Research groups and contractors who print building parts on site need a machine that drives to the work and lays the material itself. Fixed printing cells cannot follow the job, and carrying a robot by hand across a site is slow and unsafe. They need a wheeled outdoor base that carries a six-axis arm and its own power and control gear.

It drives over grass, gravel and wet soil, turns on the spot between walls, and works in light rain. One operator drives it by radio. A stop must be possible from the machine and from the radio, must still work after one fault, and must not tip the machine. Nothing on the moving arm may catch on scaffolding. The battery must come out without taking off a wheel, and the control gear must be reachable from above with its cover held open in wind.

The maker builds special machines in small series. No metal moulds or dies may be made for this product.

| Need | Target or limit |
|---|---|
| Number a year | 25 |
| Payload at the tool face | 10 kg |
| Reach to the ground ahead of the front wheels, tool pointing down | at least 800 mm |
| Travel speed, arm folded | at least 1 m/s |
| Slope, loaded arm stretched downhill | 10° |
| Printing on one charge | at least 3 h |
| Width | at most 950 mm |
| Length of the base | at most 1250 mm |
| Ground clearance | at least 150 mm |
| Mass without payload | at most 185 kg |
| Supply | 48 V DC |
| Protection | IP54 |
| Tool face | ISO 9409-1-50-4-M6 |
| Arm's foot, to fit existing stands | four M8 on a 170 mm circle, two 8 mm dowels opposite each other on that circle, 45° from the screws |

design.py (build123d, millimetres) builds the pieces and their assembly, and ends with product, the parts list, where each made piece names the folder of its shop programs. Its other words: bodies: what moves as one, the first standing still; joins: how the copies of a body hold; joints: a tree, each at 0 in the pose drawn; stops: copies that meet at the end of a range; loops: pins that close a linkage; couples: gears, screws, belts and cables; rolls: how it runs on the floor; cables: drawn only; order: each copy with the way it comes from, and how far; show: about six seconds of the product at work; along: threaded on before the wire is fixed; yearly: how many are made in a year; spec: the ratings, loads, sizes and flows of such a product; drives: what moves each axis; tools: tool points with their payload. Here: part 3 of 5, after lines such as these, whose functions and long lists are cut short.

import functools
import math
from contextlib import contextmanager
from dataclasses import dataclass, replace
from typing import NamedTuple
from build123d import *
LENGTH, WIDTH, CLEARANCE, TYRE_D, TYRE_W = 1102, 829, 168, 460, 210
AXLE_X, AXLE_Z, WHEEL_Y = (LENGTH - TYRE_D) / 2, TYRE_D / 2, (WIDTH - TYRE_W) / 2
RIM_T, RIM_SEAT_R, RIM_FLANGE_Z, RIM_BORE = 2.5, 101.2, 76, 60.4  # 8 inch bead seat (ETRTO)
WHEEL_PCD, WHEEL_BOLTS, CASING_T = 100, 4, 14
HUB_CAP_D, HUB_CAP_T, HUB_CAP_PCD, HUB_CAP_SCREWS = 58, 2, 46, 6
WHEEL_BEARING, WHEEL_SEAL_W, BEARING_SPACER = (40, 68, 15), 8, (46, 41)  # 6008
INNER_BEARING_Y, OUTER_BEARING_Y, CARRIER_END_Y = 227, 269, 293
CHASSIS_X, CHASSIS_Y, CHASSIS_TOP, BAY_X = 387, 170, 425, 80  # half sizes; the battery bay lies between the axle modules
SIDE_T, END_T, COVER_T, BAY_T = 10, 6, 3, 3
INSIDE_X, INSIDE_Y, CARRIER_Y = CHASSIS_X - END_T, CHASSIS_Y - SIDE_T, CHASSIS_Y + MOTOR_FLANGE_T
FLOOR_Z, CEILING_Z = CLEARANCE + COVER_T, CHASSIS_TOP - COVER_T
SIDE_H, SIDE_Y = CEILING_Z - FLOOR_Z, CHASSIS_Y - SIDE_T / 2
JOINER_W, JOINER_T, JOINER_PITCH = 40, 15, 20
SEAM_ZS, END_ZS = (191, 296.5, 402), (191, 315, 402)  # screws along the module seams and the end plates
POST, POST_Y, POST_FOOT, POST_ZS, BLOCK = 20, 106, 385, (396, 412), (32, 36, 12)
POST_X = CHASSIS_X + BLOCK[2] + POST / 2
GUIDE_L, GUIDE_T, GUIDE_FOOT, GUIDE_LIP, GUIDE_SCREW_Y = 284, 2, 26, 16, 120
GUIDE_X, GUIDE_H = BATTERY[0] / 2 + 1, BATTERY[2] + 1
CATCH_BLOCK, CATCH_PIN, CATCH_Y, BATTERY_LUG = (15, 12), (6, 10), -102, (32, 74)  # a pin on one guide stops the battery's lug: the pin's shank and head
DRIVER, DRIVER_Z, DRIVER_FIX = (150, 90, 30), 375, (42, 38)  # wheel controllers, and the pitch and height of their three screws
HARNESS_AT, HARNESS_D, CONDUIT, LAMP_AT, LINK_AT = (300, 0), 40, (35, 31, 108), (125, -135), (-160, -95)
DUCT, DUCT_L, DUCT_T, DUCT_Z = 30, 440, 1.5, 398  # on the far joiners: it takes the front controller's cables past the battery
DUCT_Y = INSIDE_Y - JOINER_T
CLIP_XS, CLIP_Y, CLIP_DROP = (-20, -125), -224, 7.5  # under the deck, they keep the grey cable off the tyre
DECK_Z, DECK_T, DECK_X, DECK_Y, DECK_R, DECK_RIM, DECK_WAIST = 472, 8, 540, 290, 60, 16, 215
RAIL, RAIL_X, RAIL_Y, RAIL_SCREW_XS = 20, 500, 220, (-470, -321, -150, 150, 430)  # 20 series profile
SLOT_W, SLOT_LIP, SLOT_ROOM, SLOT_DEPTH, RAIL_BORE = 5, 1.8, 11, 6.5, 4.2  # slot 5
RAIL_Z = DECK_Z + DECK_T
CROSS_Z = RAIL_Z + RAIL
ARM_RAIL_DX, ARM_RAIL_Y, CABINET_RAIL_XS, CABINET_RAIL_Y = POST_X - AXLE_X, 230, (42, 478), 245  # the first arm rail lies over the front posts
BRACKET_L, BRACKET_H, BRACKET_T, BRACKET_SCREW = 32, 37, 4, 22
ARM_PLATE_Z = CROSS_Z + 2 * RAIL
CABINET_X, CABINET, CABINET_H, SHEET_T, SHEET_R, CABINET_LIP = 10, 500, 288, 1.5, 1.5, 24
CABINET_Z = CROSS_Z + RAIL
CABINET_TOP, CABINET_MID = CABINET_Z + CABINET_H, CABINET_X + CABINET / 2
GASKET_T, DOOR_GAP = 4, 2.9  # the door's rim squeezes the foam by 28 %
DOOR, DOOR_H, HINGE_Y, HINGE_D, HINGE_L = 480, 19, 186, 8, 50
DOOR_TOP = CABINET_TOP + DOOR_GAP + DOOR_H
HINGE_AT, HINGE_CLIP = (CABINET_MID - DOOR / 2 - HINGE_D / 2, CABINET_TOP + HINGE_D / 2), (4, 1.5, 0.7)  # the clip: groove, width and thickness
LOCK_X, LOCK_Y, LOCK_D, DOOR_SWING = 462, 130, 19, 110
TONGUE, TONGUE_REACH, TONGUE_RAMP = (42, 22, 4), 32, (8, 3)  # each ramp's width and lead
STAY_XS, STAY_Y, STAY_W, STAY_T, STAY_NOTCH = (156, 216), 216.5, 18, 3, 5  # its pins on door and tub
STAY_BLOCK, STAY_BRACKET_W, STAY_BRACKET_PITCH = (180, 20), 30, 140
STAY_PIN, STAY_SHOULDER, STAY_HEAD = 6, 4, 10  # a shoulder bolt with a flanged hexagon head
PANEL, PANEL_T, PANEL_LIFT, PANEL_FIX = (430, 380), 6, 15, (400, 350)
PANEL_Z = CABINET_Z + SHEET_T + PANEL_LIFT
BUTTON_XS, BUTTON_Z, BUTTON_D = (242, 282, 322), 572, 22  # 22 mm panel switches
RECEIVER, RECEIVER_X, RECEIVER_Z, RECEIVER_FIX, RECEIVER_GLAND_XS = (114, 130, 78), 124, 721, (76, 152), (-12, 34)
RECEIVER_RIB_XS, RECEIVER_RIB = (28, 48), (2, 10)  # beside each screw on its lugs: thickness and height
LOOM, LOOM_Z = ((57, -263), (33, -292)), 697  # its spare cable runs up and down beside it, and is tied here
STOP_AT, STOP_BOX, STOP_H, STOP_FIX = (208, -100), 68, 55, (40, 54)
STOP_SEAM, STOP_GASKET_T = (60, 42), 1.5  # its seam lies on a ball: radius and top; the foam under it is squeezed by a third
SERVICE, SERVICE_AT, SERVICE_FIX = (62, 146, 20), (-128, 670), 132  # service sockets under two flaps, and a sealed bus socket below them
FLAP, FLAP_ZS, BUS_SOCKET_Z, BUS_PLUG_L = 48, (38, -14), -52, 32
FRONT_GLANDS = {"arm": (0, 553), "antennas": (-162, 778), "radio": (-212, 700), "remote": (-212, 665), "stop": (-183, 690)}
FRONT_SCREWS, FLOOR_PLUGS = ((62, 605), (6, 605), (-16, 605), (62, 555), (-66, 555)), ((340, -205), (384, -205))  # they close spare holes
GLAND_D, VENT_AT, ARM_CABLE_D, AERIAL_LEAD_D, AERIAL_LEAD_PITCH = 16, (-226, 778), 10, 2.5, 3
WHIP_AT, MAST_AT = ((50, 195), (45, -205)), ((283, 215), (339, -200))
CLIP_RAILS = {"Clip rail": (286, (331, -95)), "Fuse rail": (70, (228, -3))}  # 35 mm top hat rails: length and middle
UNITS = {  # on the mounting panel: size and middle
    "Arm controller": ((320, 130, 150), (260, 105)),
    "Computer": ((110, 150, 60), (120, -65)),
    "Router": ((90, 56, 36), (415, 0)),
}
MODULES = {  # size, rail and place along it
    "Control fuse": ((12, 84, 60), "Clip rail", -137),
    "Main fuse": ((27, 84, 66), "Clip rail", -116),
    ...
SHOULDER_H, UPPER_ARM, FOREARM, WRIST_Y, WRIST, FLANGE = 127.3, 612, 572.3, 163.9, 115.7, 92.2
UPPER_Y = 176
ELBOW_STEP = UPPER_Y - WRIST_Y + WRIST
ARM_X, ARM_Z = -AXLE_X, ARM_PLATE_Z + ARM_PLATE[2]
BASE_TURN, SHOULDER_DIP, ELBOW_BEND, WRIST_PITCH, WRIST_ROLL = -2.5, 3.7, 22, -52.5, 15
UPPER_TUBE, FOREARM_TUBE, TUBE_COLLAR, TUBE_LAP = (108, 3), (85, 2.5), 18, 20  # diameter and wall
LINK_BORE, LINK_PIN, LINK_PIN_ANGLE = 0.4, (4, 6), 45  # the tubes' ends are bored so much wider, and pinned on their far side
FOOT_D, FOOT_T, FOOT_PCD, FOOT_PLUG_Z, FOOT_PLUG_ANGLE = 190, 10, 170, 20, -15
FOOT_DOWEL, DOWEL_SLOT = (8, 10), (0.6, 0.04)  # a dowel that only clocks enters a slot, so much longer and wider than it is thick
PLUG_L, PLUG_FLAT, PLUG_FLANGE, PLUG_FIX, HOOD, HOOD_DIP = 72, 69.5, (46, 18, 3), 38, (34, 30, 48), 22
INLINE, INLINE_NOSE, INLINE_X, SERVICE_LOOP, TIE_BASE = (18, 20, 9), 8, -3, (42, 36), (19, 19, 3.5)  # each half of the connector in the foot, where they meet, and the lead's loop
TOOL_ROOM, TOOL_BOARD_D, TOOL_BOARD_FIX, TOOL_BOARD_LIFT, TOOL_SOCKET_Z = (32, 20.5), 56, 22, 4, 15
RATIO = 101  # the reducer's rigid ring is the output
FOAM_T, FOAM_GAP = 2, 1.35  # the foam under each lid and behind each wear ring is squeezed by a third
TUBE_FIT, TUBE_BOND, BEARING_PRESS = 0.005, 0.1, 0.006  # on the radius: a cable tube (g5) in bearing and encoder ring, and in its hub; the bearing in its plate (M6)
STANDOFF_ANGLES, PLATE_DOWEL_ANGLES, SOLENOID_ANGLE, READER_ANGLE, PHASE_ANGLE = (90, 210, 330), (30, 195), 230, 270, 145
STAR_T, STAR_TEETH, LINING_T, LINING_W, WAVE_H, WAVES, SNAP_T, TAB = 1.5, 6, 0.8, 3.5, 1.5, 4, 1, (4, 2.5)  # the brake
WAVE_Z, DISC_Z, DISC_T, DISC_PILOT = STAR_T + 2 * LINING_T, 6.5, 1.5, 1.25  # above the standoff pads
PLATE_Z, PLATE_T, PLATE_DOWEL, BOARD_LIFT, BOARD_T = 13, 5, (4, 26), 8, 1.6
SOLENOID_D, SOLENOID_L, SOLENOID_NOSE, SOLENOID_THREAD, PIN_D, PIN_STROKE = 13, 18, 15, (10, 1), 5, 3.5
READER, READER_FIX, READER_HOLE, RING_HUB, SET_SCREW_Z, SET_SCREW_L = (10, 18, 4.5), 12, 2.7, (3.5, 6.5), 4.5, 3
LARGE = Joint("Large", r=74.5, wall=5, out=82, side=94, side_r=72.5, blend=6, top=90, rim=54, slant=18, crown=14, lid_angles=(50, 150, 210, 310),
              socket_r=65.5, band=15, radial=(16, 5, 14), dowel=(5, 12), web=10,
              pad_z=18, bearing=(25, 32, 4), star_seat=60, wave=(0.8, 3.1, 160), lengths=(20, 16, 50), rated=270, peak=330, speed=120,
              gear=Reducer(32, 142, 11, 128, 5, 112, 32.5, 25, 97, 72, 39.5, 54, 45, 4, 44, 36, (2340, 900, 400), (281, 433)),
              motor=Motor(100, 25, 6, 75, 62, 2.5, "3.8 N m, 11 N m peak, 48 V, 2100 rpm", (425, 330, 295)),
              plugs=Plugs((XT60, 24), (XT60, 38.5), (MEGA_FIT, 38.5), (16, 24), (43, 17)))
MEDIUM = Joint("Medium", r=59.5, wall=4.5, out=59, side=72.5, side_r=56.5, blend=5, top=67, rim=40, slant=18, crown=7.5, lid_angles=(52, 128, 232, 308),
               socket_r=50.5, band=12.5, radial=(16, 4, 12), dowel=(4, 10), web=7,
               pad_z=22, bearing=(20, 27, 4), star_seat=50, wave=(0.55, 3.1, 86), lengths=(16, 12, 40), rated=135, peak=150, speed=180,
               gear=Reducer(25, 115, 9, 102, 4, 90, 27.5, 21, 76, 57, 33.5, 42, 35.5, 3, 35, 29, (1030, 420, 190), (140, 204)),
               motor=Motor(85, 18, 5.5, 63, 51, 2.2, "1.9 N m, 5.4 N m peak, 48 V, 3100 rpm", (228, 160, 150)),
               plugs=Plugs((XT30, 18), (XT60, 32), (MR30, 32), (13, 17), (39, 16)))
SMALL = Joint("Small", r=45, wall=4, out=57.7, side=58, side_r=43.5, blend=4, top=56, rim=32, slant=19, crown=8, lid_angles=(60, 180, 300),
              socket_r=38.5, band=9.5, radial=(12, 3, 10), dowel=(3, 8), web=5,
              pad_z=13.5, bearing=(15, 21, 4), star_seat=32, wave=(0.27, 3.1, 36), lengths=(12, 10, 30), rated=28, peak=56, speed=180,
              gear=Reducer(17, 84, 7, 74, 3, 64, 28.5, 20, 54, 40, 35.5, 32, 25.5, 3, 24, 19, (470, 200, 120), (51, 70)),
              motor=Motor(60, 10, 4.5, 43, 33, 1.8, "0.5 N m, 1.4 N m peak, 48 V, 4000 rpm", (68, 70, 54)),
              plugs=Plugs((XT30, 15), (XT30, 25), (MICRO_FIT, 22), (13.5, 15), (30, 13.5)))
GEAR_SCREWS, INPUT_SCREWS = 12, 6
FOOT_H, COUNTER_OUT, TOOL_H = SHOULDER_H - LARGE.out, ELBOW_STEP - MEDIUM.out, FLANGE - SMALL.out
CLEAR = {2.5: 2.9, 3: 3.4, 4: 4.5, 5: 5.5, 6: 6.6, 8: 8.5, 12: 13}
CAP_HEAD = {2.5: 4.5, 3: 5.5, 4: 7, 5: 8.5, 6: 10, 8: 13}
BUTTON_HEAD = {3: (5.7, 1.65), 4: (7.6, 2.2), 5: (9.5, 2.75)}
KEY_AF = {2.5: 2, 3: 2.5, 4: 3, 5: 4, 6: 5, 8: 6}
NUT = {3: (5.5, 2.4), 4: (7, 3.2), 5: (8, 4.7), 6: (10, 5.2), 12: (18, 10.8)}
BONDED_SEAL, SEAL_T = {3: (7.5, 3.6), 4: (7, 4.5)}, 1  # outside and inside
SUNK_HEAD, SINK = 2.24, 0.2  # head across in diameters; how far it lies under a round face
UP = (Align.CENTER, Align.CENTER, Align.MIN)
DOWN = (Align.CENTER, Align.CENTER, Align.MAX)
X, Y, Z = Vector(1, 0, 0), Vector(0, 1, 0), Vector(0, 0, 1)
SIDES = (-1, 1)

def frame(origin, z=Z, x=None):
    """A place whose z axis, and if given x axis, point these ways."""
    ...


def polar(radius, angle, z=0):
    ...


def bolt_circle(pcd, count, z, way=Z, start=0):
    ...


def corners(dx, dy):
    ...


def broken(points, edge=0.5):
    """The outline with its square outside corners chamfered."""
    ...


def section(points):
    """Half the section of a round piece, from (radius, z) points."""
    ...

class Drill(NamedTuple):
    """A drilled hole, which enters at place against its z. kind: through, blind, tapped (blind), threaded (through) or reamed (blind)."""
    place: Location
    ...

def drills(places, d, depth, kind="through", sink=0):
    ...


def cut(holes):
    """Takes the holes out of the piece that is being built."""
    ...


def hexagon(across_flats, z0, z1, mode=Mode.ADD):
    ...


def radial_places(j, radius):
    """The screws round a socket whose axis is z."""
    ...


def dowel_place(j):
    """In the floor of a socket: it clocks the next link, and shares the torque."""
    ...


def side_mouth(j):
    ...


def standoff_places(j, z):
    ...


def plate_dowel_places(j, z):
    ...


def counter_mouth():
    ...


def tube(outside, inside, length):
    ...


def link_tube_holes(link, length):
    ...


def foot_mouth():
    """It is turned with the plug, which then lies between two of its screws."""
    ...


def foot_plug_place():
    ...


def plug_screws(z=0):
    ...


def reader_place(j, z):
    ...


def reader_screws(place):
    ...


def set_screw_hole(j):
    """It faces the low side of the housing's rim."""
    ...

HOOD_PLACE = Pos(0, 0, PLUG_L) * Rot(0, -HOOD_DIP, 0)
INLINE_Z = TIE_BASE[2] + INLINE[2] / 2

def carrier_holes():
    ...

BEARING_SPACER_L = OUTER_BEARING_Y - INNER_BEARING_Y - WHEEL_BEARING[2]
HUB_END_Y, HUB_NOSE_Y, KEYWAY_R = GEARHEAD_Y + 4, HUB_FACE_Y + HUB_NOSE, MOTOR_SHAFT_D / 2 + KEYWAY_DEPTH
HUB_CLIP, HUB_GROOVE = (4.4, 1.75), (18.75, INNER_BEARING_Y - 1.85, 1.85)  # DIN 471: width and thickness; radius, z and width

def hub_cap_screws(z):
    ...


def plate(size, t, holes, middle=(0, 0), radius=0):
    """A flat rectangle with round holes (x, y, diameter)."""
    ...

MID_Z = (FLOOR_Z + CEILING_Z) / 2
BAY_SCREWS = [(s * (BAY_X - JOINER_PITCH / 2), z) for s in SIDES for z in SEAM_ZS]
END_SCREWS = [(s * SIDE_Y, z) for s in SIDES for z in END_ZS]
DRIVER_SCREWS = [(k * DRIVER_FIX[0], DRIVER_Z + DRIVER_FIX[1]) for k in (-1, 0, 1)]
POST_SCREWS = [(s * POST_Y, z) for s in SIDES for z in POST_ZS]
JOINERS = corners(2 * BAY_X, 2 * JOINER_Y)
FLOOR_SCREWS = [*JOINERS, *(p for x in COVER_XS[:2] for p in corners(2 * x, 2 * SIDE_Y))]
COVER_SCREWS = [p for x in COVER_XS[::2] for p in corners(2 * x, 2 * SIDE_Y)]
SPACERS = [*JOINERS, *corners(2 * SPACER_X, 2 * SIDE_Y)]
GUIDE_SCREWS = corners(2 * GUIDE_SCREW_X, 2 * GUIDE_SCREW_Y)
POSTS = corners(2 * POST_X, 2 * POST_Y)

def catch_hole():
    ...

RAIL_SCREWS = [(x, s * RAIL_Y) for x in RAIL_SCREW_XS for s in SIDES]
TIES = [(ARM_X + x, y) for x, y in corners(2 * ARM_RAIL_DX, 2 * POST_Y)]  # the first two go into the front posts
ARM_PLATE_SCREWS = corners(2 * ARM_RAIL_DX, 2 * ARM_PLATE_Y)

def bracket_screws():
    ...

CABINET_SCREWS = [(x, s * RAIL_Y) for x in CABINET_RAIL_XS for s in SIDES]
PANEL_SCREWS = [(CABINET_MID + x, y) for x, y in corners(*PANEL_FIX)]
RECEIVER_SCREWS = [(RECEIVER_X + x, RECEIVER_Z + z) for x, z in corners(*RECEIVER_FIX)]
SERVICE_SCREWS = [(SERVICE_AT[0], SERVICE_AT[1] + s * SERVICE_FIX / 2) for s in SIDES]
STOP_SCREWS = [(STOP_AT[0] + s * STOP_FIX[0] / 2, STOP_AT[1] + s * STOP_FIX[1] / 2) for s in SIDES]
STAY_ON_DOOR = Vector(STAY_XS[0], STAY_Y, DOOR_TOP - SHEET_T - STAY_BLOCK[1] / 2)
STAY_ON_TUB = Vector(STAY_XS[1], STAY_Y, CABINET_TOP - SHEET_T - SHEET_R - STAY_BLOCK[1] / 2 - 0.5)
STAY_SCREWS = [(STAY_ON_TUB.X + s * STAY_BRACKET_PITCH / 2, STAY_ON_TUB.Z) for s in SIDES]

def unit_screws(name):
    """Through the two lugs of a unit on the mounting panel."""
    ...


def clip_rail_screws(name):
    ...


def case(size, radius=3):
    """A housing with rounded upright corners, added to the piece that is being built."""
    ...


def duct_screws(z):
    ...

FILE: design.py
def make_receiver():
    """A box with a lid and two ribbed mounting lugs."""
    width, height, depth = RECEIVER
    with BuildPart() as part:
        case(RECEIVER, 6)
        Box(width - 14, RECEIVER_FIX[1] + 18, 5, align=UP)
        for x, s in ((a * x, s) for x in RECEIVER_RIB_XS for a in SIDES for s in SIDES):
            rib = [(x, s * height / 2, 5), (x, s * (RECEIVER_FIX[1] / 2 + 8), 5), (x, s * height / 2, 5 + RECEIVER_RIB[1])]
            extrude(Face(Wire.make_polygon(rib)), RECEIVER_RIB[0] / 2, both=True)
        with BuildSketch(Plane.XY.offset(depth - 16)):  # seam of the lid
            Rectangle(width + 2, height + 2)
            RectangleRounded(width - 2, height - 2, 5, mode=Mode.SUBTRACT)
        extrude(amount=1, mode=Mode.SUBTRACT)
        with Locations(*[(x, y, depth - 3) for x, y in corners(width - 16, height - 16)]):  # the lid's screws, each a slotted head in its well
            Cylinder(3.5, 3, align=UP, mode=Mode.SUBTRACT)
            Cylinder(2.8, 2.2, align=UP)
            Box(6, 1, 2.2, align=UP, mode=Mode.SUBTRACT)
        cut(drills([frame((x, y, 5)) for x, y in corners(*RECEIVER_FIX)], CLEAR[4], 5))
        cut([Drill(receiver_aerial_place(), 8, 8, "threaded"), *drills(receiver_gland_places(), GLAND_D, 10)])
    return part.part


def receiver_gland_places():
    """For supply and stop relays, and for the bus."""
    return [frame((x, -RECEIVER[1] / 2, 30), -Y) for x in RECEIVER_GLAND_XS]


def receiver_aerial_place():
    return frame((-18, RECEIVER[1] / 2, 46), Y)


def make_receiver_aerial():
    with BuildPart() as part:
        revolve(section([(0, -6), (4, -6), (4, 0), (7.5, 0), (7.5, 26), (5.5, 32), (4.5, 94), (3, 96), (0, 96)]))
    return part.part


def make_antenna(foot_d, rod_d, height):
    """A rod on a magnetic foot."""
    with BuildPart() as part:
        revolve(section([(0, 0), (foot_d / 2, 0), (foot_d / 2, foot_d / 6), (rod_d / 2 + 3, foot_d / 2), (rod_d / 2, foot_d / 2 + 12), (rod_d / 2, height - 10), (3.2, height - 9), (3.2, height), (0, height)]))
    return part.part


def stop_holes():
    return drills([frame((x - STOP_AT[0], y - STOP_AT[1], 0), -Z) for x, y in STOP_SCREWS], 4, 10, "tapped")


def stop_shell(mode):
    """Base and cover meet on a ball, so that the seam is arched on each side."""
    with BuildPart() as part:
        case((STOP_BOX, STOP_BOX, STOP_H), 6)
        fillet(part.edges().group_by(Axis.Z)[-1], 4)
        with Locations((0, 0, STOP_SEAM[1] - STOP_SEAM[0])):
            Sphere(STOP_SEAM[0], rotation=(90, 0, -90), mode=mode)
    return part.part


def make_stop_base():
    with BuildPart() as part:
        add(stop_shell(Mode.INTERSECT))
        with Locations(frame((-STOP_BOX / 2, 0, 14), -X)):  # gland
            Cylinder(10, 18, align=UP)
        cut(stop_holes())
    return part.part


def make_stop_cover():
    return stop_shell(Mode.SUBTRACT)


def make_stop_gasket():
    """It keeps rain from under the stop station. In each of its holes a bonded seal shuts the door's hole, and takes the screw's force."""
    holes = [(x - STOP_AT[0], y - STOP_AT[1], BONDED_SEAL[4][0] + 0.5) for x, y in STOP_SCREWS]
    return plate((STOP_BOX, STOP_BOX), STOP_GASKET_T, holes, radius=6)


def make_stop_collar():
    return tube(29, 20.2, 14)


def make_stop_head():
    with BuildPart() as part:
        revolve(section([(0, 5), (10, 5), (10, 19), (15, 19), (16, 30), (13, 33), (0, 34)]))
    return part.part


def service_holes():
    return drills([frame((0, s * SERVICE_FIX / 2, 0), -Z) for s in SIDES], 4, 10, "tapped")


def bus_socket_hole():
    return Drill(frame((0, BUS_SOCKET_Z, SERVICE[2])), 12, 8, "threaded", fine=1)


def make_service_frame():
    with BuildPart() as part:
        case(SERVICE, 4)
        cut([*service_holes(), bus_socket_hole()])
    return part.part


def make_service_flap():
    with BuildPart() as part:
        case((FLAP, FLAP, 4), 3)
        chamfer(part.edges().group_by(Axis.Z)[-1], 1.5)
    return part.part


def make_bus_plug():
    """M12, five pins, moulded on its cable."""
    with BuildPart() as part:
        revolve(section([(0, -7), (6, -7), (6, 0), (7.5, 0), (7.5, 10), (6.5, 11), (6.5, 22), (4, BUS_PLUG_L), (0, BUS_PLUG_L)]))
    return part.part


def make_hinge_half(with_pin):
    """Weld-on hinge along z; the flat that is welded faces +x."""
    with BuildPart() as part:
        with BuildSketch():
            Circle(HINGE_D / 2)
            Rectangle(HINGE_D / 2, HINGE_D - 4, align=(Align.MIN, Align.CENTER))
        extrude(amount=-HINGE_L / 2 if with_pin else HINGE_L / 2)
        if with_pin:
            groove, low, high = HINGE_CLIP[0] / 2, HINGE_L / 2 + 0.1, HINGE_L / 2 + 0.2 + HINGE_CLIP[2]
            revolve(section([(0, 0), (2.5, 0), (2.5, low), (groove, low), (groove, high), (2.5, high), (2.5, high + 1.5), (2, high + 2), (0, high + 2)]))
        else:
            Hole(2.55)
    return part.part


LOCK_DEPTH = DOOR_H + DOOR_GAP + SHEET_T


def make_lock_body():
    with BuildPart() as part:
        revolve(section([(6.05, 0.1 - LOCK_DEPTH), (LOCK_D / 2, 0.1 - LOCK_DEPTH), (LOCK_D / 2, 0), (14, 0), (12, 5), (8.05, 5), (8.05, -3), (6.05, -3)]))
    return part.part


def make_lock_insert():
    """A square drive above, and a square for the tongue below."""
    with BuildPart() as part:
        revolve(section([(0, -LOCK_DEPTH), (6, -LOCK_DEPTH), (6, -3), (8, -3), (8, 0), (0, 0)]))
        Box(7, 7, 4, align=UP)
        with Locations((0, 0, -LOCK_DEPTH)):
            Box(8, 8, TONGUE[2] - 0.2, align=DOWN)
        cut([lock_thread()])
    return part.part


def lock_thread():
    return Drill(frame((0, 0, 0.2 - LOCK_DEPTH - TONGUE[2]), -Z), 5, 10, "tapped")


def make_lock_tongue():
    """A quarter turn brings it under the cabinet's lip; its ramps reach to its rounded tip, and draw the door down."""
    (length, width, t), (run, lead) = TONGUE, TONGUE_RAMP
    with BuildPart() as part:
        with BuildSketch():
            with Locations((TONGUE_REACH - length / 2, 0)):
                RectangleRounded(length, width, 4)
            Rectangle(8.05, 8.05, mode=Mode.SUBTRACT)
        extrude(amount=-t)
        for s in SIDES:
            extrude(Face(Wire.make_polygon([(14, s * (width / 2 - run), 0), (14, s * width / 2, 0), (14, s * width / 2, -lead)])), 20, dir=X, mode=Mode.SUBTRACT)
    return part.part


# ======== Standard parts

def shank(d, length):
    return [(0, -length), (0.38 * d, -length), (d / 2, 0.12 * d - length)]


def make_cap_screw(d, length):
    r = CAP_HEAD[d] / 2
    with BuildPart() as part:
        revolve(section([*shank(d, length), (d / 2, 0), (r, 0), (r, 0.9 * d), (r - 0.1 * d, d), (0, d)]))
        hexagon(KEY_AF[d], 0.45 * d, d, Mode.SUBTRACT)
    return part.part


def make_sunk_screw(d, length):
    r = SUNK_HEAD * d / 2
    with BuildPart() as part:
        revolve(section([*shank(d, length), (d / 2, d / 2 - r), (r, 0), (0, 0)]))
        hexagon(KEY_AF[d] - 0.5, -0.44 * d, 0, Mode.SUBTRACT)
    return part.part


def make_button_screw(d, length):
    r, h = BUTTON_HEAD[d][0] / 2, BUTTON_HEAD[d][1]
    with BuildPart() as part:
        revolve(section([*shank(d, length), (d / 2, 0), (r, 0), (r, 0.15 * h), (0.8 * r, 0.6 * h), (0.45 * r, h), (0, h)]))
        hexagon(0.6 * d, 0.4 * h, h, Mode.SUBTRACT)
    return part.part


def make_hex_bolt(d, length):
    with BuildPart() as part:
        revolve(section([*shank(d, length), (d / 2, 0), (0, 0)]))
        hexagon(NUT[d][0], 0, 0.625 * d)
    return part.part


def make_set_screw(d, length):
    with BuildPart() as part:
        revolve(section([*shank(d, length), (d / 2, 0), (0, 0)]))
        hexagon(d / 2, -d / 2, 0, Mode.SUBTRACT)
    return part.part


def make_stay_screw():
    with BuildPart() as part:
        revolve(section([*shank(5, 8), (2.5, 0), (STAY_PIN / 2, 0), (STAY_PIN / 2, STAY_SHOULDER), (STAY_HEAD / 2, STAY_SHOULDER), (STAY_HEAD / 2, STAY_SHOULDER + 1), (0, STAY_SHOULDER + 1)]))
        hexagon(NUT[5][0], STAY_SHOULDER + 1, STAY_SHOULDER + 4)
    return part.part


def make_nut(d):
    with BuildPart() as part:
        hexagon(NUT[d][0], 0, NUT[d][1])
        Hole(d / 2)
    return part.part

def make_bonded_seal(d):
    """A steel ring with a rubber lip inside it, drawn squeezed."""
    return tube(*BONDED_SEAL[d], SEAL_T)


def make_dowel(d, length):
    with BuildPart() as part:
        Cylinder(d / 2, length, align=UP)
        chamfer(part.edges().filter_by(GeomType.CIRCLE), 0.1 * d)
    return part.part


def make_standoff(length, stud):
    """M3, with a stud below and a thread above."""
    with BuildPart() as part:
        hexagon(5.5, 0, length)
        Cylinder(1.5, stud, align=DOWN)
        with Locations((0, 0, length)):
            Cylinder(1.5, min(length - 1, 7), align=DOWN, mode=Mode.SUBTRACT)
    return part.part


def make_panel_spacer():
    with BuildPart() as part:
        hexagon(8, 0, PANEL_LIFT)
        Hole(2.5)
    return part.part


def make_bearing_ring(size, inner):
    bore, outside, width = size[0] / 2, size[1] / 2, size[2]
    race = bore + 0.38 * (outside - bore)
    low, high = (bore, race) if inner else (race + 0.2, outside)
    with BuildPart() as part:
        revolve(section(broken([(low, 0), (high, 0), (high, width), (low, width)], 0.3)))
    return part.part


# ======== Where each copy goes, in the order of assembly

PLACES, BODIES, JOINS, JOINTS, STOPS, COUPLES, DRIVES, CABLES = {}, {"base": []}, [], [], [], [], [], []
STEPS = [[]]  # the order; a group that is built aside opens a list of its own
FASTENERS = {}
STANDARD = {"Cap screw": "ISO4762", "Sunk screw": "ISO10642", "Button screw": "ISO7380", "Hex bolt": "ISO4017", "Set screw": "ISO4026"}


def numbers(vector):
    return [round(v, 4) for v in vector]


def point(place, x=0, y=0, z=0):
    return numbers((place * Pos(x, y, z)).position)


def heading(place, way=Z):
    return numbers((place * Pos(Vector(way))).position - place.position)


def name_copy(piece, place, body):
    PLACES.setdefault(piece, []).append(place)
    BODIES.setdefault(body, []).append(f"{piece}-{len(PLACES[piece])}")
    return BODIES[body][-1]


def step(names, way, travel):
    STEPS[-1].append({"put": names, "from": numbers(way), "travel": travel} if way is not None else {"put": names})


def then(*moves):
    """The last step's way in has further straight moves, farther out."""
    last = STEPS[-1][-1]
    last["path"] = [numbers(Vector(last.pop("from")) * last.pop("travel")), *map(numbers, moves)]


def put(piece, place, body="base", way=None, travel=40):
    """One copy, which comes from the given way (its own +z if none is given); returns its name."""
    name = name_copy(piece, place, body)
    step([name], (way or heading(place)) if STEPS[-1] else None, travel)
    return name


def put_all(piece, places, body="base", way=None, travel=40):
    """Several copies; those that come from one way share a step."""
    names, ways = [], {}
    for place in places:
        names.append(name_copy(piece, place, body))
        ways.setdefault(tuple(way or heading(place)), []).append(names[-1])
    for same, batch in ways.items():
        step(batch, same, travel)
    return names


def put_unit(parts, way, travel):
    """The parts of one bought unit, as (piece, place, body)."""
    names = [name_copy(*part) for part in parts]
    step(names, way if STEPS[-1] else None, travel)
    return names


def put_over(parts):
    """Rubber rings, as (piece, place, body), that are stretched over what is there."""
    names = [name_copy(*part) for part in parts]
    STEPS[-1].append({"put": names, "in_place": "opened"})
    return names


def screws(kind, d, length, places, body="base", travel=0, finish="zinc steel"):
    piece = f"{kind} M{d}x{length}"
    FASTENERS[piece] = {"bought": f"{STANDARD[kind]} M{d}x{length}", "finish": finish}
    return put_all(piece, places, body, travel=travel or length + 2)


def dowels(size, places, tight_in, body="base", way=None, travel=0):
    """Each is pressed into one piece, and slips into the other."""
    piece = "Dowel {}x{}".format(*size)
    FASTENERS[piece] = {"bought": "ISO2338 {}x{}".format(*size)}
    JOINS.extend([pin, tight_in, "press"] for pin in put_all(piece, places, body, way, travel or size[1] + 2))


@contextmanager
def aside(name, way, travel):
    """What is put inside this block is built as a group, and then brought in."""
    STEPS.append([])
    yield
    steps = STEPS.pop()
    STEPS[-1].append({"group": name, "steps": steps})
    step(["@" + name], way, travel)


def hinge(name, on, moves, place, way=Z, **more):
    JOINTS.append({"name": name, "type": "hinge", "on": on, "moves": moves, "at": point(place), "axis": heading(place, way), **more})


def flat(points, z, way=Z):
    return [frame((x, y, z), way) for x, y in points]


def across(side, y):
    """Coordinates on a side of the vehicle: y is up, z points outward."""
    return frame((0, side * y, 0), side * Y, -side * X)


def along(end, x):
    """Coordinates on an end of the vehicle: y is up, z points outward."""
    return frame((end * x, 0, 0), end * X, end * Y)


# ---- Chassis and wheel drives
WHEELS = {f"{'front' if end < 0 else 'rear'} {'left' if side < 0 else 'right'} wheel": (end, side) for end in SIDES for side in SIDES}
AXLES = {name: frame((end * AXLE_X, 0, AXLE_Z), side * Y, X) for name, (end, side) in WHEELS.items()}

put("Floor", Pos(0, 0, CLEARANCE))
put_all("Joiner", [frame((x, y, FLOOR_Z), Z, X if y > 0 else -X) for x, y in JOINERS])
put_all("Side plate", [frame((0, side * SIDE_Y + end * SIDE_T / 2, 0), -end * Y, end * X) for end, side in WHEELS.values()], way=numbers(Z))
screws("Button screw", 5, 12, flat(FLOOR_SCREWS, CLEARANCE, -Z))
screws("Button screw", 5, 20, [across(side, CHASSIS_Y) * Pos(end * (BAY_X + JOINER_PITCH / 2), z) for end, side in WHEELS.values() for z in SEAM_ZS])
for wheel, axle in AXLES.items():
    outward, inward = heading(axle), heading(axle, -Z)
    with aside(f"{wheel} drive", outward, CHASSIS_Y + 10):
        carrier = put("Hub carrier", axle)
        inner = put_unit([("Wheel bearing outer", axle * Pos(0, 0, INNER_BEARING_Y), "base"), ("Wheel bearing inner", axle * Pos(0, 0, INNER_BEARING_Y), wheel)], inward, 85)
        put("Bearing spacer", axle * Pos(0, 0, OUTER_BEARING_Y - BEARING_SPACER_L), wheel, travel=60)
        outer = put_unit([("Wheel bearing outer", axle * Pos(0, 0, OUTER_BEARING_Y), "base"), ("Wheel bearing inner", axle * Pos(0, 0, OUTER_BEARING_Y), wheel)], outward, 40)
        JOINS.append([put("Wheel seal", axle * Pos(0, 0, CARRIER_END_Y - WHEEL_SEAL_W)), carrier, "press"])
        hub = put("Wheel hub", axle, wheel, travel=80)
        JOINS += [[ring, seat, "press"] for rings in (inner, outer) for ring, seat in zip(rings, (carrier, hub))]
        JOINS.append([put("Hub circlip", axle * Pos(0, 0, INNER_BEARING_Y - HUB_CLIP[1]), wheel, inward, 70), hub, "snap"])
        gearmotor = put_unit([("Gearmotor", axle * Rot(0, 0, 180 * (WHEELS[wheel][1] > 0)), "base"), ("Gearmotor shaft", axle, wheel)], inward, 110)
        put("Hub cap", axle * Pos(0, 0, HUB_NOSE_Y), wheel)
        screws("Cap screw", 5, 10, [axle * p for p in hub_cap_screws(HUB_NOSE_Y + HUB_CAP_T)], wheel, finish="blackened steel")
    screws("Cap screw", 6, 30, [axle * h.place for h in carrier_holes()], travel=HUB_NOSE_Y - INSIDE_Y)
    hinge(wheel, "base", wheel, frame(point(axle, z=WHEEL_Y), -Y))
    DRIVES.append({"joint": wheel, "by": gearmotor, "rated": 69, "peak": 150, "speed": 300, "brake": True})
CATCH_PLACE = Pos(GUIDE_X - GUIDE_T - CATCH_BLOCK[0] / 2, CATCH_Y, FLOOR_Z + GUIDE_H + GUIDE_T)
with aside("rear battery guide", Z, 260):
    catch_guide = put("Battery guide", Pos(0, 0, FLOOR_Z))
    catch_block = put("Catch block", CATCH_PLACE)
    JOINS.append([catch_block, catch_guide, "weld"])
put("Battery guide", Pos(0, 0, FLOOR_Z) * Rot(0, 0, 180), travel=260)
screws("Button screw", 5, 12, flat(GUIDE_SCREWS, CLEARANCE, -Z))
put_all("Nut M5", flat(GUIDE_SCREWS, FLOOR_Z + GUIDE_T), travel=260)
for end in SIDES:
    face = along(end, CHASSIS_X)
    with aside(f"{'front' if end < 0 else 'rear'} end", heading(face), 60):
        put("End plate", along(end, INSIDE_X))
        put("Wheel controller", along(end, INSIDE_X) * Pos(0, DRIVER_Z) * Rot(0, 180, 0))
        screws("Button screw", 5, 12, [face * Pos(p) for p in DRIVER_SCREWS])
        put_all("Post block", [face * Pos(s * POST_Y, sum(POST_ZS) / 2) for s in SIDES])
        put_all("Deck post", [frame((end * POST_X, s * POST_Y, POST_FOOT), Z, end * X) for s in SIDES], way=heading(face))
        screws("Cap screw", 6, 45, [along(end, POST_X + POST / 2) * Pos(p) for p in POST_SCREWS])
        put_all("Nut M6", [along(end, INSIDE_X) * Pos(p) * Rot(0, 180, 0) for p in POST_SCREWS])
    screws("Button screw", 5, 16, [face * Pos(p) for p in END_SCREWS])
DUCT_PLACE = frame((0, DUCT_Y, DUCT_Z), -Y)
duct = put("Cable duct", DUCT_PLACE, way=numbers(Z), travel=60)
put_all("Washer 5", [DUCT_PLACE * p for p in duct_screws(DUCT_T)])
then(Z * 60)
screws("Button screw", 5, 10, [DUCT_PLACE * p for p in duct_screws(DUCT_T + 1.2)], travel=40)
then(Z * 60)
JOINS.append([put("Duct lid", DUCT_PLACE, travel=10), duct, "snap"])
then(Z * 60)
with aside("top cover", Z, 60):
    put("Top cover", Pos(0, 0, CEILING_Z))
    put("Chassis grommet", Pos(*HARNESS_AT, CEILING_Z))
    put("Deck lamp", Pos(*LAMP_AT, CHASSIS_TOP))
    put("Link gland", Pos(*LINK_AT, CHASSIS_TOP))
    put_all("Panel nut M16", flat([LAMP_AT, LINK_AT], CEILING_Z, -Z))
screws("Button screw", 5, 12, flat(COVER_SCREWS, CHASSIS_TOP))
put_all("Deck spacer", flat(SPACERS, CHASSIS_TOP))


# ---- Deck, rails and the arm's plate
def slot_nuts(faces, way, travel):
    """Slid in from the rail's end; each face lies on the rail, with x along the slot."""
    put_all("Slot nut", [f * Pos(0, 0, -SLOT_LIP) for f in faces], way=numbers(way), travel=travel)


ARM_RAIL_XS = [ARM_X + s * ARM_RAIL_DX for s in SIDES]
BRACKETS = {x: [frame((x + s * RAIL / 2, side * RAIL_Y, CROSS_Z), Z, s * X) for s in SIDES for side in SIDES] for x in ARM_RAIL_XS}
ALL_BRACKETS = [b for row in BRACKETS.values() for b in row]
with aside("deck", Z, 60):
    deck = put("Deck", Pos(0, 0, DECK_Z))
    JOINS += [[clip, deck, "glue"] for clip in put_all("Cable clip", flat([(x, CLIP_Y) for x in CLIP_XS], DECK_Z, -Z))]
    long_rails = put_all("Long rail", flat([(0, -RAIL_Y), (0, RAIL_Y)], RAIL_Z + RAIL / 2))
    slot_nuts(flat(RAIL_SCREWS, RAIL_Z, -Z), -X, 2 * RAIL_X)
    screws("Button screw", 5, 14, flat(RAIL_SCREWS, DECK_Z, -Z))
screws("Cap screw", 5, 70, flat(SPACERS, RAIL_Z))
screws("Cap screw", 6, 20, flat(POSTS[2:], RAIL_Z))
slot_nuts([*(b * Pos(BRACKET_SCREW, 0) for b in ALL_BRACKETS), *flat(CABINET_SCREWS, CROSS_Z)], -X, 2 * RAIL_X + 10)
for side, long_rail in zip(SIDES, long_rails):
    JOINS += [[cap, long_rail, "press"] for cap in put_all("Rail cap", [frame((end * RAIL_X, side * RAIL_Y, RAIL_Z + RAIL / 2), end * X) for end in SIDES])]
put_all("Rail block", [frame((*p, RAIL_Z + RAIL / 2), Y, Z) for p in TIES], way=numbers(Z))
put_all("Arm rail", [frame((x, 0, CROSS_Z + RAIL), Z, Y) for x in ARM_RAIL_XS])
slot_nuts([b * frame((0, 0, 1.5 * RAIL), X, Y) for b in ALL_BRACKETS], -Y, 2 * ARM_RAIL_Y + 10)
slot_nuts([frame((ARM_X + x, y, ARM_PLATE_Z), Z, Y) for x, y in ARM_PLATE_SCREWS], -Y, 2 * ARM_RAIL_Y)
put_all("Angle bracket", ALL_BRACKETS)
screws("Button screw", 5, 10, [b * p for p in bracket_screws() for b in ALL_BRACKETS])
put("Arm plate", Pos(ARM_X, 0, ARM_PLATE_Z))
screws("Cap screw", 5, 16, flat([(ARM_X + x, y) for x, y in ARM_PLATE_SCREWS], ARM_Z))
screws("Cap screw", 6, 90, flat(TIES[:2], ARM_Z))
screws("Cap screw", 6, 85, flat(TIES[2:], ARM_Z))
put_all("Nut M6", flat(TIES[2:], DECK_Z, -Z), travel=15)
then(X * 60, Z * 100)
cabinet_rails = put_all("Cabinet rail", [frame((x, 0, CROSS_Z + RAIL / 2), Z, Y) for x in CABINET_RAIL_XS])
for x, cross_rail in zip(CABINET_RAIL_XS, cabinet_rails):
    JOINS += [[cap, cross_rail, "press"] for cap in put_all("Rail cap", [frame((x, s * CABINET_RAIL_Y, CROSS_Z + RAIL / 2), s * Y) for s in SIDES])]

# ---- Cabinet
FRONT, NEAR = frame((CABINET_X, 0, 0), -X, -Y), across(-1, CABINET / 2)
INWARD = CABINET_LIP + 2  # to come clear of the lip
INSIDE = Pos(0, 0, -SHEET_T) * Rot(0, 180, 0)  # from a place on a wall's outside to its inside
RECEIVER_PLACE, STOP_PLACE = NEAR * Pos(RECEIVER_X, RECEIVER_Z), Pos(*STOP_AT, DOOR_TOP + SEAL_T)


def on_front(y, z):
    return FRONT * Pos(-y, z)


def stay_pin(at, way, width):
    """Places of a block and of its shoulder bolt, whose head is on that side of the stay."""
    seat = at - way * STAY_SHOULDER / 2
    return frame(seat - way * width / 2, X, way), frame(seat, way)


SERVICE_PLACE = on_front(*SERVICE_AT)
BUS_PLUG = SERVICE_PLACE * bus_socket_hole().place
HINGES = [Pos(HINGE_AT[0], s * HINGE_Y, HINGE_AT[1]) for s in SIDES]
(TUB_BLOCK, TUB_PIN), (DOOR_BLOCK, DOOR_PIN) = stay_pin(STAY_ON_TUB, -Y, STAY_BRACKET_W), stay_pin(STAY_ON_DOOR, Y, STAY_BLOCK[1])
STAY_WAY = (STAY_ON_TUB - STAY_ON_DOOR).normalized()


with aside("cabinet", Z, 40):
    tub = put("Cabinet tub", Pos())
    front = put("Cabinet front", Pos(), way=-X)
    back = put("Cabinet back", Pos(2 * CABINET_MID, 0, 0) * Rot(0, 0, 180), way=X)
    JOINS += [[front, tub, "weld"], [back, tub, "weld"]]  # TIG corner seams
    hinge_pins = put_all("Hinge pin half", [h * frame((0, 0, 0), -Y, -Z) for h in HINGES], way=numbers(Z))
    JOINS += [[half, front, "weld"] for half in hinge_pins]
    put_all("Floor plug", flat(FLOOR_PLUGS, CABINET_Z, -Z))
    put_all("Panel nut M16", flat(FLOOR_PLUGS, CABINET_Z + SHEET_T), travel=CABINET_H)
    put("Cabinet grommet", Pos(*HARNESS_AT, CABINET_Z))
    put_all("Panel spacer", flat(PANEL_SCREWS, CABINET_Z + SHEET_T), travel=300)
    screws("Button screw", 5, 8, flat(PANEL_SCREWS, CABINET_Z, -Z))
for side in SIDES:
    put_all("Thick washer 5", flat([p for p in CABINET_SCREWS if side * p[1] > 0], CABINET_Z + SHEET_T), travel=20)
    then(-side * Y * 15, Z * CABINET_H)
screws("Cap screw", 5, 30, flat(CABINET_SCREWS, CABINET_Z + SHEET_T + 3), travel=CABINET_H)
JOINS.append([put("Conduit", Pos(*HARNESS_AT, CEILING_Z - 4), travel=420), "Cabinet grommet-1", "press"])
with aside("switchgear", Z, 300):
    put("Mounting panel", Pos(0, 0, PANEL_Z))
    for unit, (_, middle) in UNITS.items():
        put(unit, Pos(*middle, PANEL_Z + PANEL_T))
        screws("Button screw", 4, 8, flat(unit_screws(unit), PANEL_Z + PANEL_T + 2))
    for clip_rail, (_, middle) in CLIP_RAILS.items():
        put(clip_rail, Pos(*middle, PANEL_Z + PANEL_T))
        screws("Button screw", 4, 6, flat(clip_rail_screws(clip_rail), PANEL_Z + PANEL_T + 1))
    for module, (_, clip_rail, *xs) in MODULES.items():
        JOINS += [[put(module, Pos(*CLIP_RAILS[clip_rail][1], PANEL_Z + PANEL_T) * Pos(x, 0), travel=160), f"{clip_rail}-1", "snap"] for x in xs]
screws("Button screw", 5, 12, flat(PANEL_SCREWS, PANEL_Z + PANEL_T))
for button, x in zip(("White button", "Key switch", "Green button"), BUTTON_XS):
    put(button, NEAR * Pos(x, BUTTON_Z))
    put("Contact block", NEAR * Pos(x, BUTTON_Z) * INSIDE, travel=INWARD)
    then(Z * CABINET_H)
JOINS += [[legend, tub, "glue"] for legend in put_all("Legend plate", [NEAR * Pos(x, BUTTON_Z + 27) for x in BUTTON_XS])]
put("Receiver", RECEIVER_PLACE)
screws("Button screw", 4, 12, [NEAR * Pos(x, z, 5) for x, z in RECEIVER_SCREWS])
put_all("Nut M4", [NEAR * Pos(p) * INSIDE for p in RECEIVER_SCREWS], travel=INWARD)
then(Z * CABINET_H)
put("Receiver aerial", RECEIVER_PLACE * receiver_aerial_place())
put_all("Cable gland", [RECEIVER_PLACE * p for p in receiver_gland_places()], travel=15)
JOINS.append([put("Loom tie", Pos(0, 0, LOOM_Z), way=numbers(-Y)), tub, "glue"])
for gland, at in zip(("Arm gland", "Antenna gland", "Cable gland", "Cable gland", "Cable gland"), FRONT_GLANDS.values()):
    put(gland, on_front(*at), travel=15)
put("Breather", on_front(*VENT_AT))
put_all("Panel nut M16", [on_front(*p) * INSIDE for p in (*FRONT_GLANDS.values(), VENT_AT)], travel=INWARD)
then(Y * INWARD, Z * CABINET_H)
screws("Button screw", 3, 6, [on_front(*p) for p in FRONT_SCREWS])
put_all("Nut M3", [on_front(*p) * INSIDE for p in FRONT_SCREWS], travel=INWARD)
then(Z * CABINET_H)
put_unit([("Service frame", SERVICE_PLACE, "base"), *(("Service flap", SERVICE_PLACE * Pos(0, z, SERVICE[2]), "base") for z in FLAP_ZS)], -X, 20)
screws("Button screw", 4, 10, [on_front(*p) * INSIDE for p in SERVICE_SCREWS], travel=INWARD + 10)
then(Z * CABINET_H)
put("Bus plug", BUS_PLUG, travel=10)
JOINS.append([put("Door gasket", Pos(CABINET_MID, 0, CABINET_TOP)), tub, "glue"])
with aside("door", -Y, HINGE_L / 2 + 5):
    door = put("Door", Pos(), "door")
    hinge_eyes = put_all("Hinge eye half", [h * frame((0, 0, 0), -Y, X) for h in HINGES], "door", numbers(-X))
    JOINS += [[half, door, "weld"] for half in hinge_eyes]
    JOINS.append([put("Stay block", DOOR_BLOCK, "door", numbers(-Z)), door, "weld"])
    stay = put("Door stay", frame(STAY_ON_DOOR - Y * STAY_T / 2, Y, STAY_WAY), "stay", numbers(-Z))
    put("Stay screw", DOOR_PIN, "door", travel=13)
    then(-Z * 40)
    put("Stay bracket", TUB_BLOCK, way=numbers(-Z))
    tub_pin = put("Stay screw", TUB_PIN, travel=13)
    then(-Z * 40)
    put("Stop gasket", Pos(*STOP_AT, DOOR_TOP), "door")
    put_all("Bonded seal M4", flat(STOP_SCREWS, DOOR_TOP), "door")
    put_unit([("Stop base", STOP_PLACE, "door"), ("Stop cover", STOP_PLACE, "door"), ("Stop collar", STOP_PLACE * Pos(-6, 0, STOP_H), "door"),
              ("Stop head", STOP_PLACE * Pos(-6, 0, STOP_H), "door")], Z, 20)
    screws("Button screw", 4, 10, flat(STOP_SCREWS, DOOR_TOP - SHEET_T, -Z), "door")
    for side in SIDES:
        lock, lock_place = f"{'left' if side < 0 else 'right'} lock", Pos(LOCK_X, side * LOCK_Y, DOOR_TOP)
        lock_parts = put_unit([("Lock body", lock_place, "door"), ("Lock insert", lock_place, lock)], Z, 40)
        put("Lock nut", lock_place * INSIDE, "door")
        put("Lock tongue", lock_place * Pos(0, 0, -LOCK_DEPTH) * Rot(0, 0, -90 * side), lock, numbers(-Z))  # unlocked
        under = lock_place * frame((0, 0, -LOCK_DEPTH - TONGUE[2]), -Z)
        put("Washer 5", under, lock)
        screws("Button screw", 5, 10, [under * Pos(0, 0, 1.2)], lock)
        hinge(lock, "door", lock, lock_place, holds_by=lock_parts)  # its quarter-turn stops lie inside the bought lock: no range
then(Z * 130)
screws("Button screw", 5, 12, [frame((x, CABINET / 2, z), Y) for x, z in STAY_SCREWS])
JOINS += [[clip, half, "snap"] for clip, half in zip(put_all("Hinge clip", [h * frame((0, -HINGE_L / 2 - 0.2, 0), -Y) for h in HINGES], way=numbers(-X), travel=20), hinge_pins)]
hinge("door", "base", "door", frame((HINGE_AT[0], 0, HINGE_AT[1]), -Y), range=[0, DOOR_SWING], holds_by="hand")
hinge("stay", "door", "stay", frame(STAY_ON_DOOR, -Y))  # its slot leads it
STOPS.append({"joint": "door", "at": DOOR_SWING, "between": [stay, tub_pin]})
LOOPS = [{"between": ["stay", "base"], "type": "slot", "at": numbers(STAY_ON_TUB), "axis": numbers(Y), "along": numbers(STAY_WAY)}]
JOINS += [[rod, door, "magnet"] for rod in put_all("Whip antenna", flat(WHIP_AT, DOOR_TOP), "door") + put_all("Mast antenna", flat(MAST_AT, DOOR_TOP), "door")]

# ---- Wheels
for wheel, axle in AXLES.items():
    middle = axle * Pos(0, 0, WHEEL_Y)
    with aside(wheel, heading(axle), 130):
        halves = [put("Rim half", middle, wheel), put("Inner rim half", middle * Rot(180, 0, 0), wheel)]
        JOINS.append([*halves, "weld"])  # a seam all round, on the well's floor
        tyre, _ = put_over([("Tyre", middle, wheel), ("Inner tube", middle, wheel)])  # the beads are levered over the flange
        JOINS += [[tyre, half, "press"] for half in halves]  # 0.7 bar of air presses the beads on
    put_all("Washer 12", [middle * p for p in bolt_circle(WHEEL_PCD, WHEEL_BOLTS, RIM_T)], wheel)
    screws("Hex bolt", 12, 20, [middle * p for p in bolt_circle(WHEEL_PCD, WHEEL_BOLTS, RIM_T + 2.5)], wheel)

# ---- The battery slides in from the side, and the bay panels hold it between two pads
put("Battery", Pos(0, 0, FLOOR_Z), way=numbers(-Y), travel=WIDTH)
JOINS.append([put("Catch pin", CATCH_PLACE * catch_hole().place, travel=CATCH_BLOCK[0] + 9), catch_block, "snap"])
then(Z * 20, -Y * WIDTH / 2)
for side in SIDES:
    with aside(f"{'left' if side < 0 else 'right'} bay panel", side * Y, WIDTH / 2):
        bay_panel = put("Bay panel", across(side, INSIDE_Y))
        JOINS.append([put("Battery pad", frame((0, side * INSIDE_Y, MID_Z), -side * Y)), bay_panel, "glue"])
    screws("Button screw", 5, 12, [across(side, INSIDE_Y + BAY_T) * Pos(p) for p in BAY_SCREWS])

# ---- Arm
FOOT = Pos(ARM_X, 0, ARM_Z)
TURRET = FOOT * Pos(0, 0, SHOULDER_H) * Rot(0, 0, BASE_TURN)
UPPER = TURRET * Pos(0, UPPER_Y, 0) * Rot(0, -SHOULDER_DIP, 0)
FORE = UPPER * Pos(-UPPER_ARM, -ELBOW_STEP, 0) * Rot(0, -ELBOW_BEND, 0)
WRIST_1 = FORE * Pos(-FOREARM, WRIST, 0) * Rot(0, -WRIST_PITCH, 0)
WRIST_2 = WRIST_1 * Pos(-WRIST, 0, 0) * Rot(WRIST_ROLL, 0, 0)
COUNTERPART, TOOL = FORE * frame((0, 0, 0), -Y, -X), WRIST_2 * Pos(0, 0, -SMALL.out)
AXES = {  # size, place of the housing, its body, the body on its output, and the angle from the axis' zero
    "base": (LARGE, TURRET * Rot(0, 0, 90), "shoulder", "base", BASE_TURN),
    "shoulder": (LARGE, UPPER * frame((0, 0, 0), Y, -X), "upper arm", "shoulder", -SHOULDER_DIP),
    "elbow": (MEDIUM, UPPER * frame((-UPPER_ARM, 0, 0), Y, X), "upper arm", "forearm", -ELBOW_BEND),
    "wrist 1": (SMALL, FORE * frame((-FOREARM, 0, 0), -Y, X), "forearm", "wrist 1", WRIST_PITCH),
    "wrist 2": (SMALL, WRIST_1 * frame((0, 0, 0), X, -Y), "wrist 1", "wrist 2", WRIST_ROLL),
    "wrist 3": (SMALL, WRIST_2, "wrist 2", "flange", 0),
}
TOOL_BOARD_TOP = TOOL_BOARD_LIFT + BOARD_T - TOOL_ROOM[1]
ELBOW_LIMIT, TURN_LIMIT = 165, 360  # the controller's limits; the elbow's drive turns on, but its two links would meet


def side_of(axis):
    j, place = AXES[axis][:2]
    return place * side_mouth(j)


FOOT_MOUTH, FOREARM_MOUTH = FOOT * foot_mouth(), COUNTERPART * side_mouth(MEDIUM)
SOCKETS = dict(zip(AXES, (FOOT_MOUTH, side_of("base"), COUNTERPART * counter_mouth(), side_of("wrist 2"), side_of("wrist 3"), TOOL)))  # that each output enters
FOOT_ROOM = FOOT * Rot(0, 0, FOOT_PLUG_ANGLE)  # x points to the base plug
EXIT_LANES = {axis: Vector(heading(place, way)) for axis, (place, way) in zip(AXES, (  # the wires lie side by side this way where they leave each output
    (FOOT_ROOM, X), (AXES["base"][1], Y), (COUNTERPART, Y), (AXES["wrist 2"][1], Y), (AXES["wrist 3"][1], Y), (TOOL, -X)))}


def plug_dowel(j, mouth, plug, body):
    dowels(j.dowel, [mouth * dowel_place(j) * Pos(0, 0, -j.dowel[1] / 2)], plug, body, heading(mouth, -Z))

def build_joint(axis):
    """One joint, from the empty housing to its board. It comes apart again by its screws."""
    j, place, own, driven, angle = AXES[axis]
    rotor, pin, back, out, size = f"{axis} rotor", f"{axis} brake", heading(place), heading(place, -Z), j.name
    at, output = lambda z: place * Pos(0, 0, z), SOCKETS[axis] * Pos(0, 0, j.out)
    case_name = put(f"{size} housing", place, own)
    stator = put_unit([(f"{size} stator", place, own), (f"{size} windings", place, own)], out, j.out + 25)
    gear = put_unit([(f"{size} reducer", place, own), (f"{size} reducer output", output, driven), (f"{size} reducer input", place, rotor)], out, 70)
    screws("Cap screw", j.gear.screw, j.lengths[0], [place * p for p in bolt_circle(j.gear.pcd, GEAR_SCREWS, j.seat_z - j.gear.flange_t, -Z)], own)
    with aside(f"{axis} rotor", back, j.top + 25):
        hub_name = put(f"{size} rotor hub", place, rotor)
        magnets = put(f"{size} rotor", place, rotor, out, 20)
        for piece, z in (("lining", -LINING_T), ("brake star", 0), ("lining", STAR_T), ("pressure ring", WAVE_Z - LINING_T), ("wave spring", WAVE_Z)):
            put(f"{size} {piece}", at(j.pad_z + z), rotor)
        snap_ring = put(f"{size} snap ring", at(j.pad_z + WAVE_Z + WAVE_H), rotor)
    put(f"{size} encoder disc", at(j.pad_z + DISC_Z), rotor, travel=j.top)
    screws("Cap screw", j.gear.in_screw, j.lengths[2], [place * p for p in bolt_circle(j.gear.in_pcd, INPUT_SCREWS, j.pad_z + DISC_Z + DISC_T)], rotor)
    put_all(f"Standoff {PLATE_Z}", [place * p for p in standoff_places(j, j.pad_z)], own, travel=j.top)
    dowels(PLATE_DOWEL, [place * p for p in plate_dowel_places(j, j.plate_top - PLATE_DOWEL[1])], case_name, own, travel=j.top)
    solenoid_place = place * Pos(polar(j.pin_r, SOLENOID_ANGLE, j.plate_top))
    with aside(f"{axis} plate", back, j.top):
        plate_name = put(f"{size} mounting plate", at(j.plate_z), own)
        bearing = put_unit([(f"{size} tube bearing {ring}", at(j.plate_top - j.bearing[2]), body) for ring, body in (("outer", own), ("inner", driven))], back, 15)
        solenoid = put_unit([("Brake solenoid", solenoid_place, own), ("Brake pin", solenoid_place, pin)], back, 20)
        put("Motor read head", place * reader_place(j, j.plate_z - READER[2]), own, out, 10)
        put("Output read head", place * reader_place(j, j.plate_top), own, travel=10)
        screws("Cap screw", 2.5, 14, reader_screws(place * reader_place(j, j.plate_top + READER[2])), own)
    put_all(f"Standoff {BOARD_LIFT}", [place * p for p in standoff_places(j, j.plate_top)], own, travel=j.top)
    with aside(f"{axis} output", out, 20):
        output_hub_name = put(f"{size} output hub", SOCKETS[axis], driven)
        plug_dowel(j, SOCKETS[axis], output_hub_name, driven)
    screws("Cap screw", j.gear.screw, j.lengths[1], [output * p for p in bolt_circle(j.gear.out_pcd, GEAR_SCREWS, j.face_z - j.web, -Z)], driven)
    tube_name = put(f"{size} cable tube", at(j.tube_z), driven, travel=j.tube_l + j.top)
    put(f"{size} encoder ring", at(j.plate_top), driven, travel=j.top)
    screws("Set screw", 2.5, SET_SCREW_L, [at(j.plate_top) * set_screw_hole(j).place * Pos(0, 0, SET_SCREW_L - RING_HUB[0] - TUBE_FIT)], driven)
    board = put(f"{size} drive board", at(j.board_z), own, travel=j.top)
    screws("Cap screw", 3, 6, [place * p for p in standoff_places(j, j.board_top)], own)
    wires = "Tool lead" if driven == "flange" else size  # they are threaded now, with their plugs on, and the split grommets are closed round them
    board_grommet = put(f"{wires} board grommet", at(j.board_top), own, travel=j.top)
    grommet = put(f"{wires} tube grommet", frame(point(place, z=j.face_z - j.web), back, EXIT_LANES[axis]), driven, out, 20)
    put(f"{size} wear ring", SOCKETS[axis] * Pos(0, 0, FOAM_GAP), driven, out, 20)
    put(f"{size} seal foam", SOCKETS[axis], driven, out, 20)
    JOINS.extend([[stator[0], case_name, "glue"], [magnets, hub_name, "glue"], [snap_ring, hub_name, "snap"], [bearing[0], plate_name, "press"],
                  [tube_name, output_hub_name, "glue"], [grommet, tube_name, "press"], [board_grommet, board, "press"]])
    parent, child = (driven, own) if j is LARGE else (own, driven)
    limit = ELBOW_LIMIT if j is MEDIUM else TURN_LIMIT
    sense = 1 if j is LARGE else -1  # the output turns the same way as the rotor
    hinge(axis, parent, child, place, range=[-limit - angle, limit - angle])
    hinge(rotor, own, rotor, place)
    JOINTS.append({"name": pin, "type": "slide", "on": own, "moves": pin, "at": point(solenoid_place), "axis": out, "range": [0, PIN_STROKE], "holds_by": solenoid})  # by its coil, or its spring
    STOPS.extend({"joint": pin, "at": end, "between": solenoid} for end in (0, PIN_STROKE))
    COUPLES.append({"follows": rotor, "drive": axis, "ratio": -sense * RATIO, "between": [gear[2], gear[1]], "unit": True})
    DRIVES.append({"joint": axis, "by": [stator[0], magnets], "rated": j.rated, "peak": j.peak, "speed": j.speed, "brake": True})


def fasten(j, mouth, body, colour):
    """The radial screws of a socket, and the flat ring that is stretched over them."""
    screws("Sunk screw", *j.radial[1:], [mouth * p for p in radial_places(j, j.groove_r - SINK)], body)
    put_over([(f"{j.name} {colour} ring", mouth * Pos(0, 0, -j.band), body)])  # a closed band, which is stretched over the link


def link_tube(name, link, length, body, *ends):
    """A tube with its two bonded and pinned flanges. Each end is (flange, size of joint, socket)."""
    start = ends[0][2] * Pos(0, 0, TUBE_COLLAR)
    with aside(name, heading(start), 30):
        pipe = put(name, start, body)
        for piece, j, mouth in ends:
            flange = put(piece, mouth, body, heading(mouth, -Z))
            JOINS.append([flange, pipe, "glue"])
            plug_dowel(j, mouth, flange, body)
        dowels(LINK_PIN, [start * h.place * Pos(0, 0, -LINK_PIN[1]) for h in link_tube_holes(link, length)], pipe, body)


dowels(FOOT_DOWEL, [FOOT * p for p in bolt_circle(FOOT_PCD, 2, -FOOT_DOWEL[1] / 2, start=90)], "Arm plate-1")
put("Foot", FOOT)
screws("Cap screw", 8, 20, [FOOT * p for p in bolt_circle(FOOT_PCD, 4, FOOT_T, start=45)])
BASE_PLUG = FOOT * foot_plug_place()
INLINE_PLACE = FOOT_ROOM * Pos(INLINE_X, 0, INLINE_Z)
socket_tie = put("Socket tie", FOOT_ROOM * Pos(INLINE_X + INLINE[0] / 2, 0), travel=FOOT_H + 10)
foot_socket = put("Foot socket", INLINE_PLACE, way=heading(FOOT_ROOM, X), travel=INLINE[0] + 2)  # it comes in through the slot, ahead of the base plug
then(Z * (FOOT_PLUG_Z - INLINE_Z), Vector(heading(FOOT_ROOM, X)) * FOOT_D / 2)
JOINS += [[socket_tie, "Arm plate-1", "glue"], [foot_socket, socket_tie, "clamp"]]
put_unit([("Base plug", BASE_PLUG, "base"), ("Plug hood", BASE_PLUG * HOOD_PLACE, "base")], heading(BASE_PLUG), 15)
screws("Button screw", 4, 8, [BASE_PLUG * p for p in plug_screws(PLUG_FLANGE[2])])
put("Foot plug", INLINE_PLACE, way=heading(FOOT_ROOM, -X), travel=INLINE_NOSE + 2)  # as the closed arm comes down
then(Z * FOOT_H)
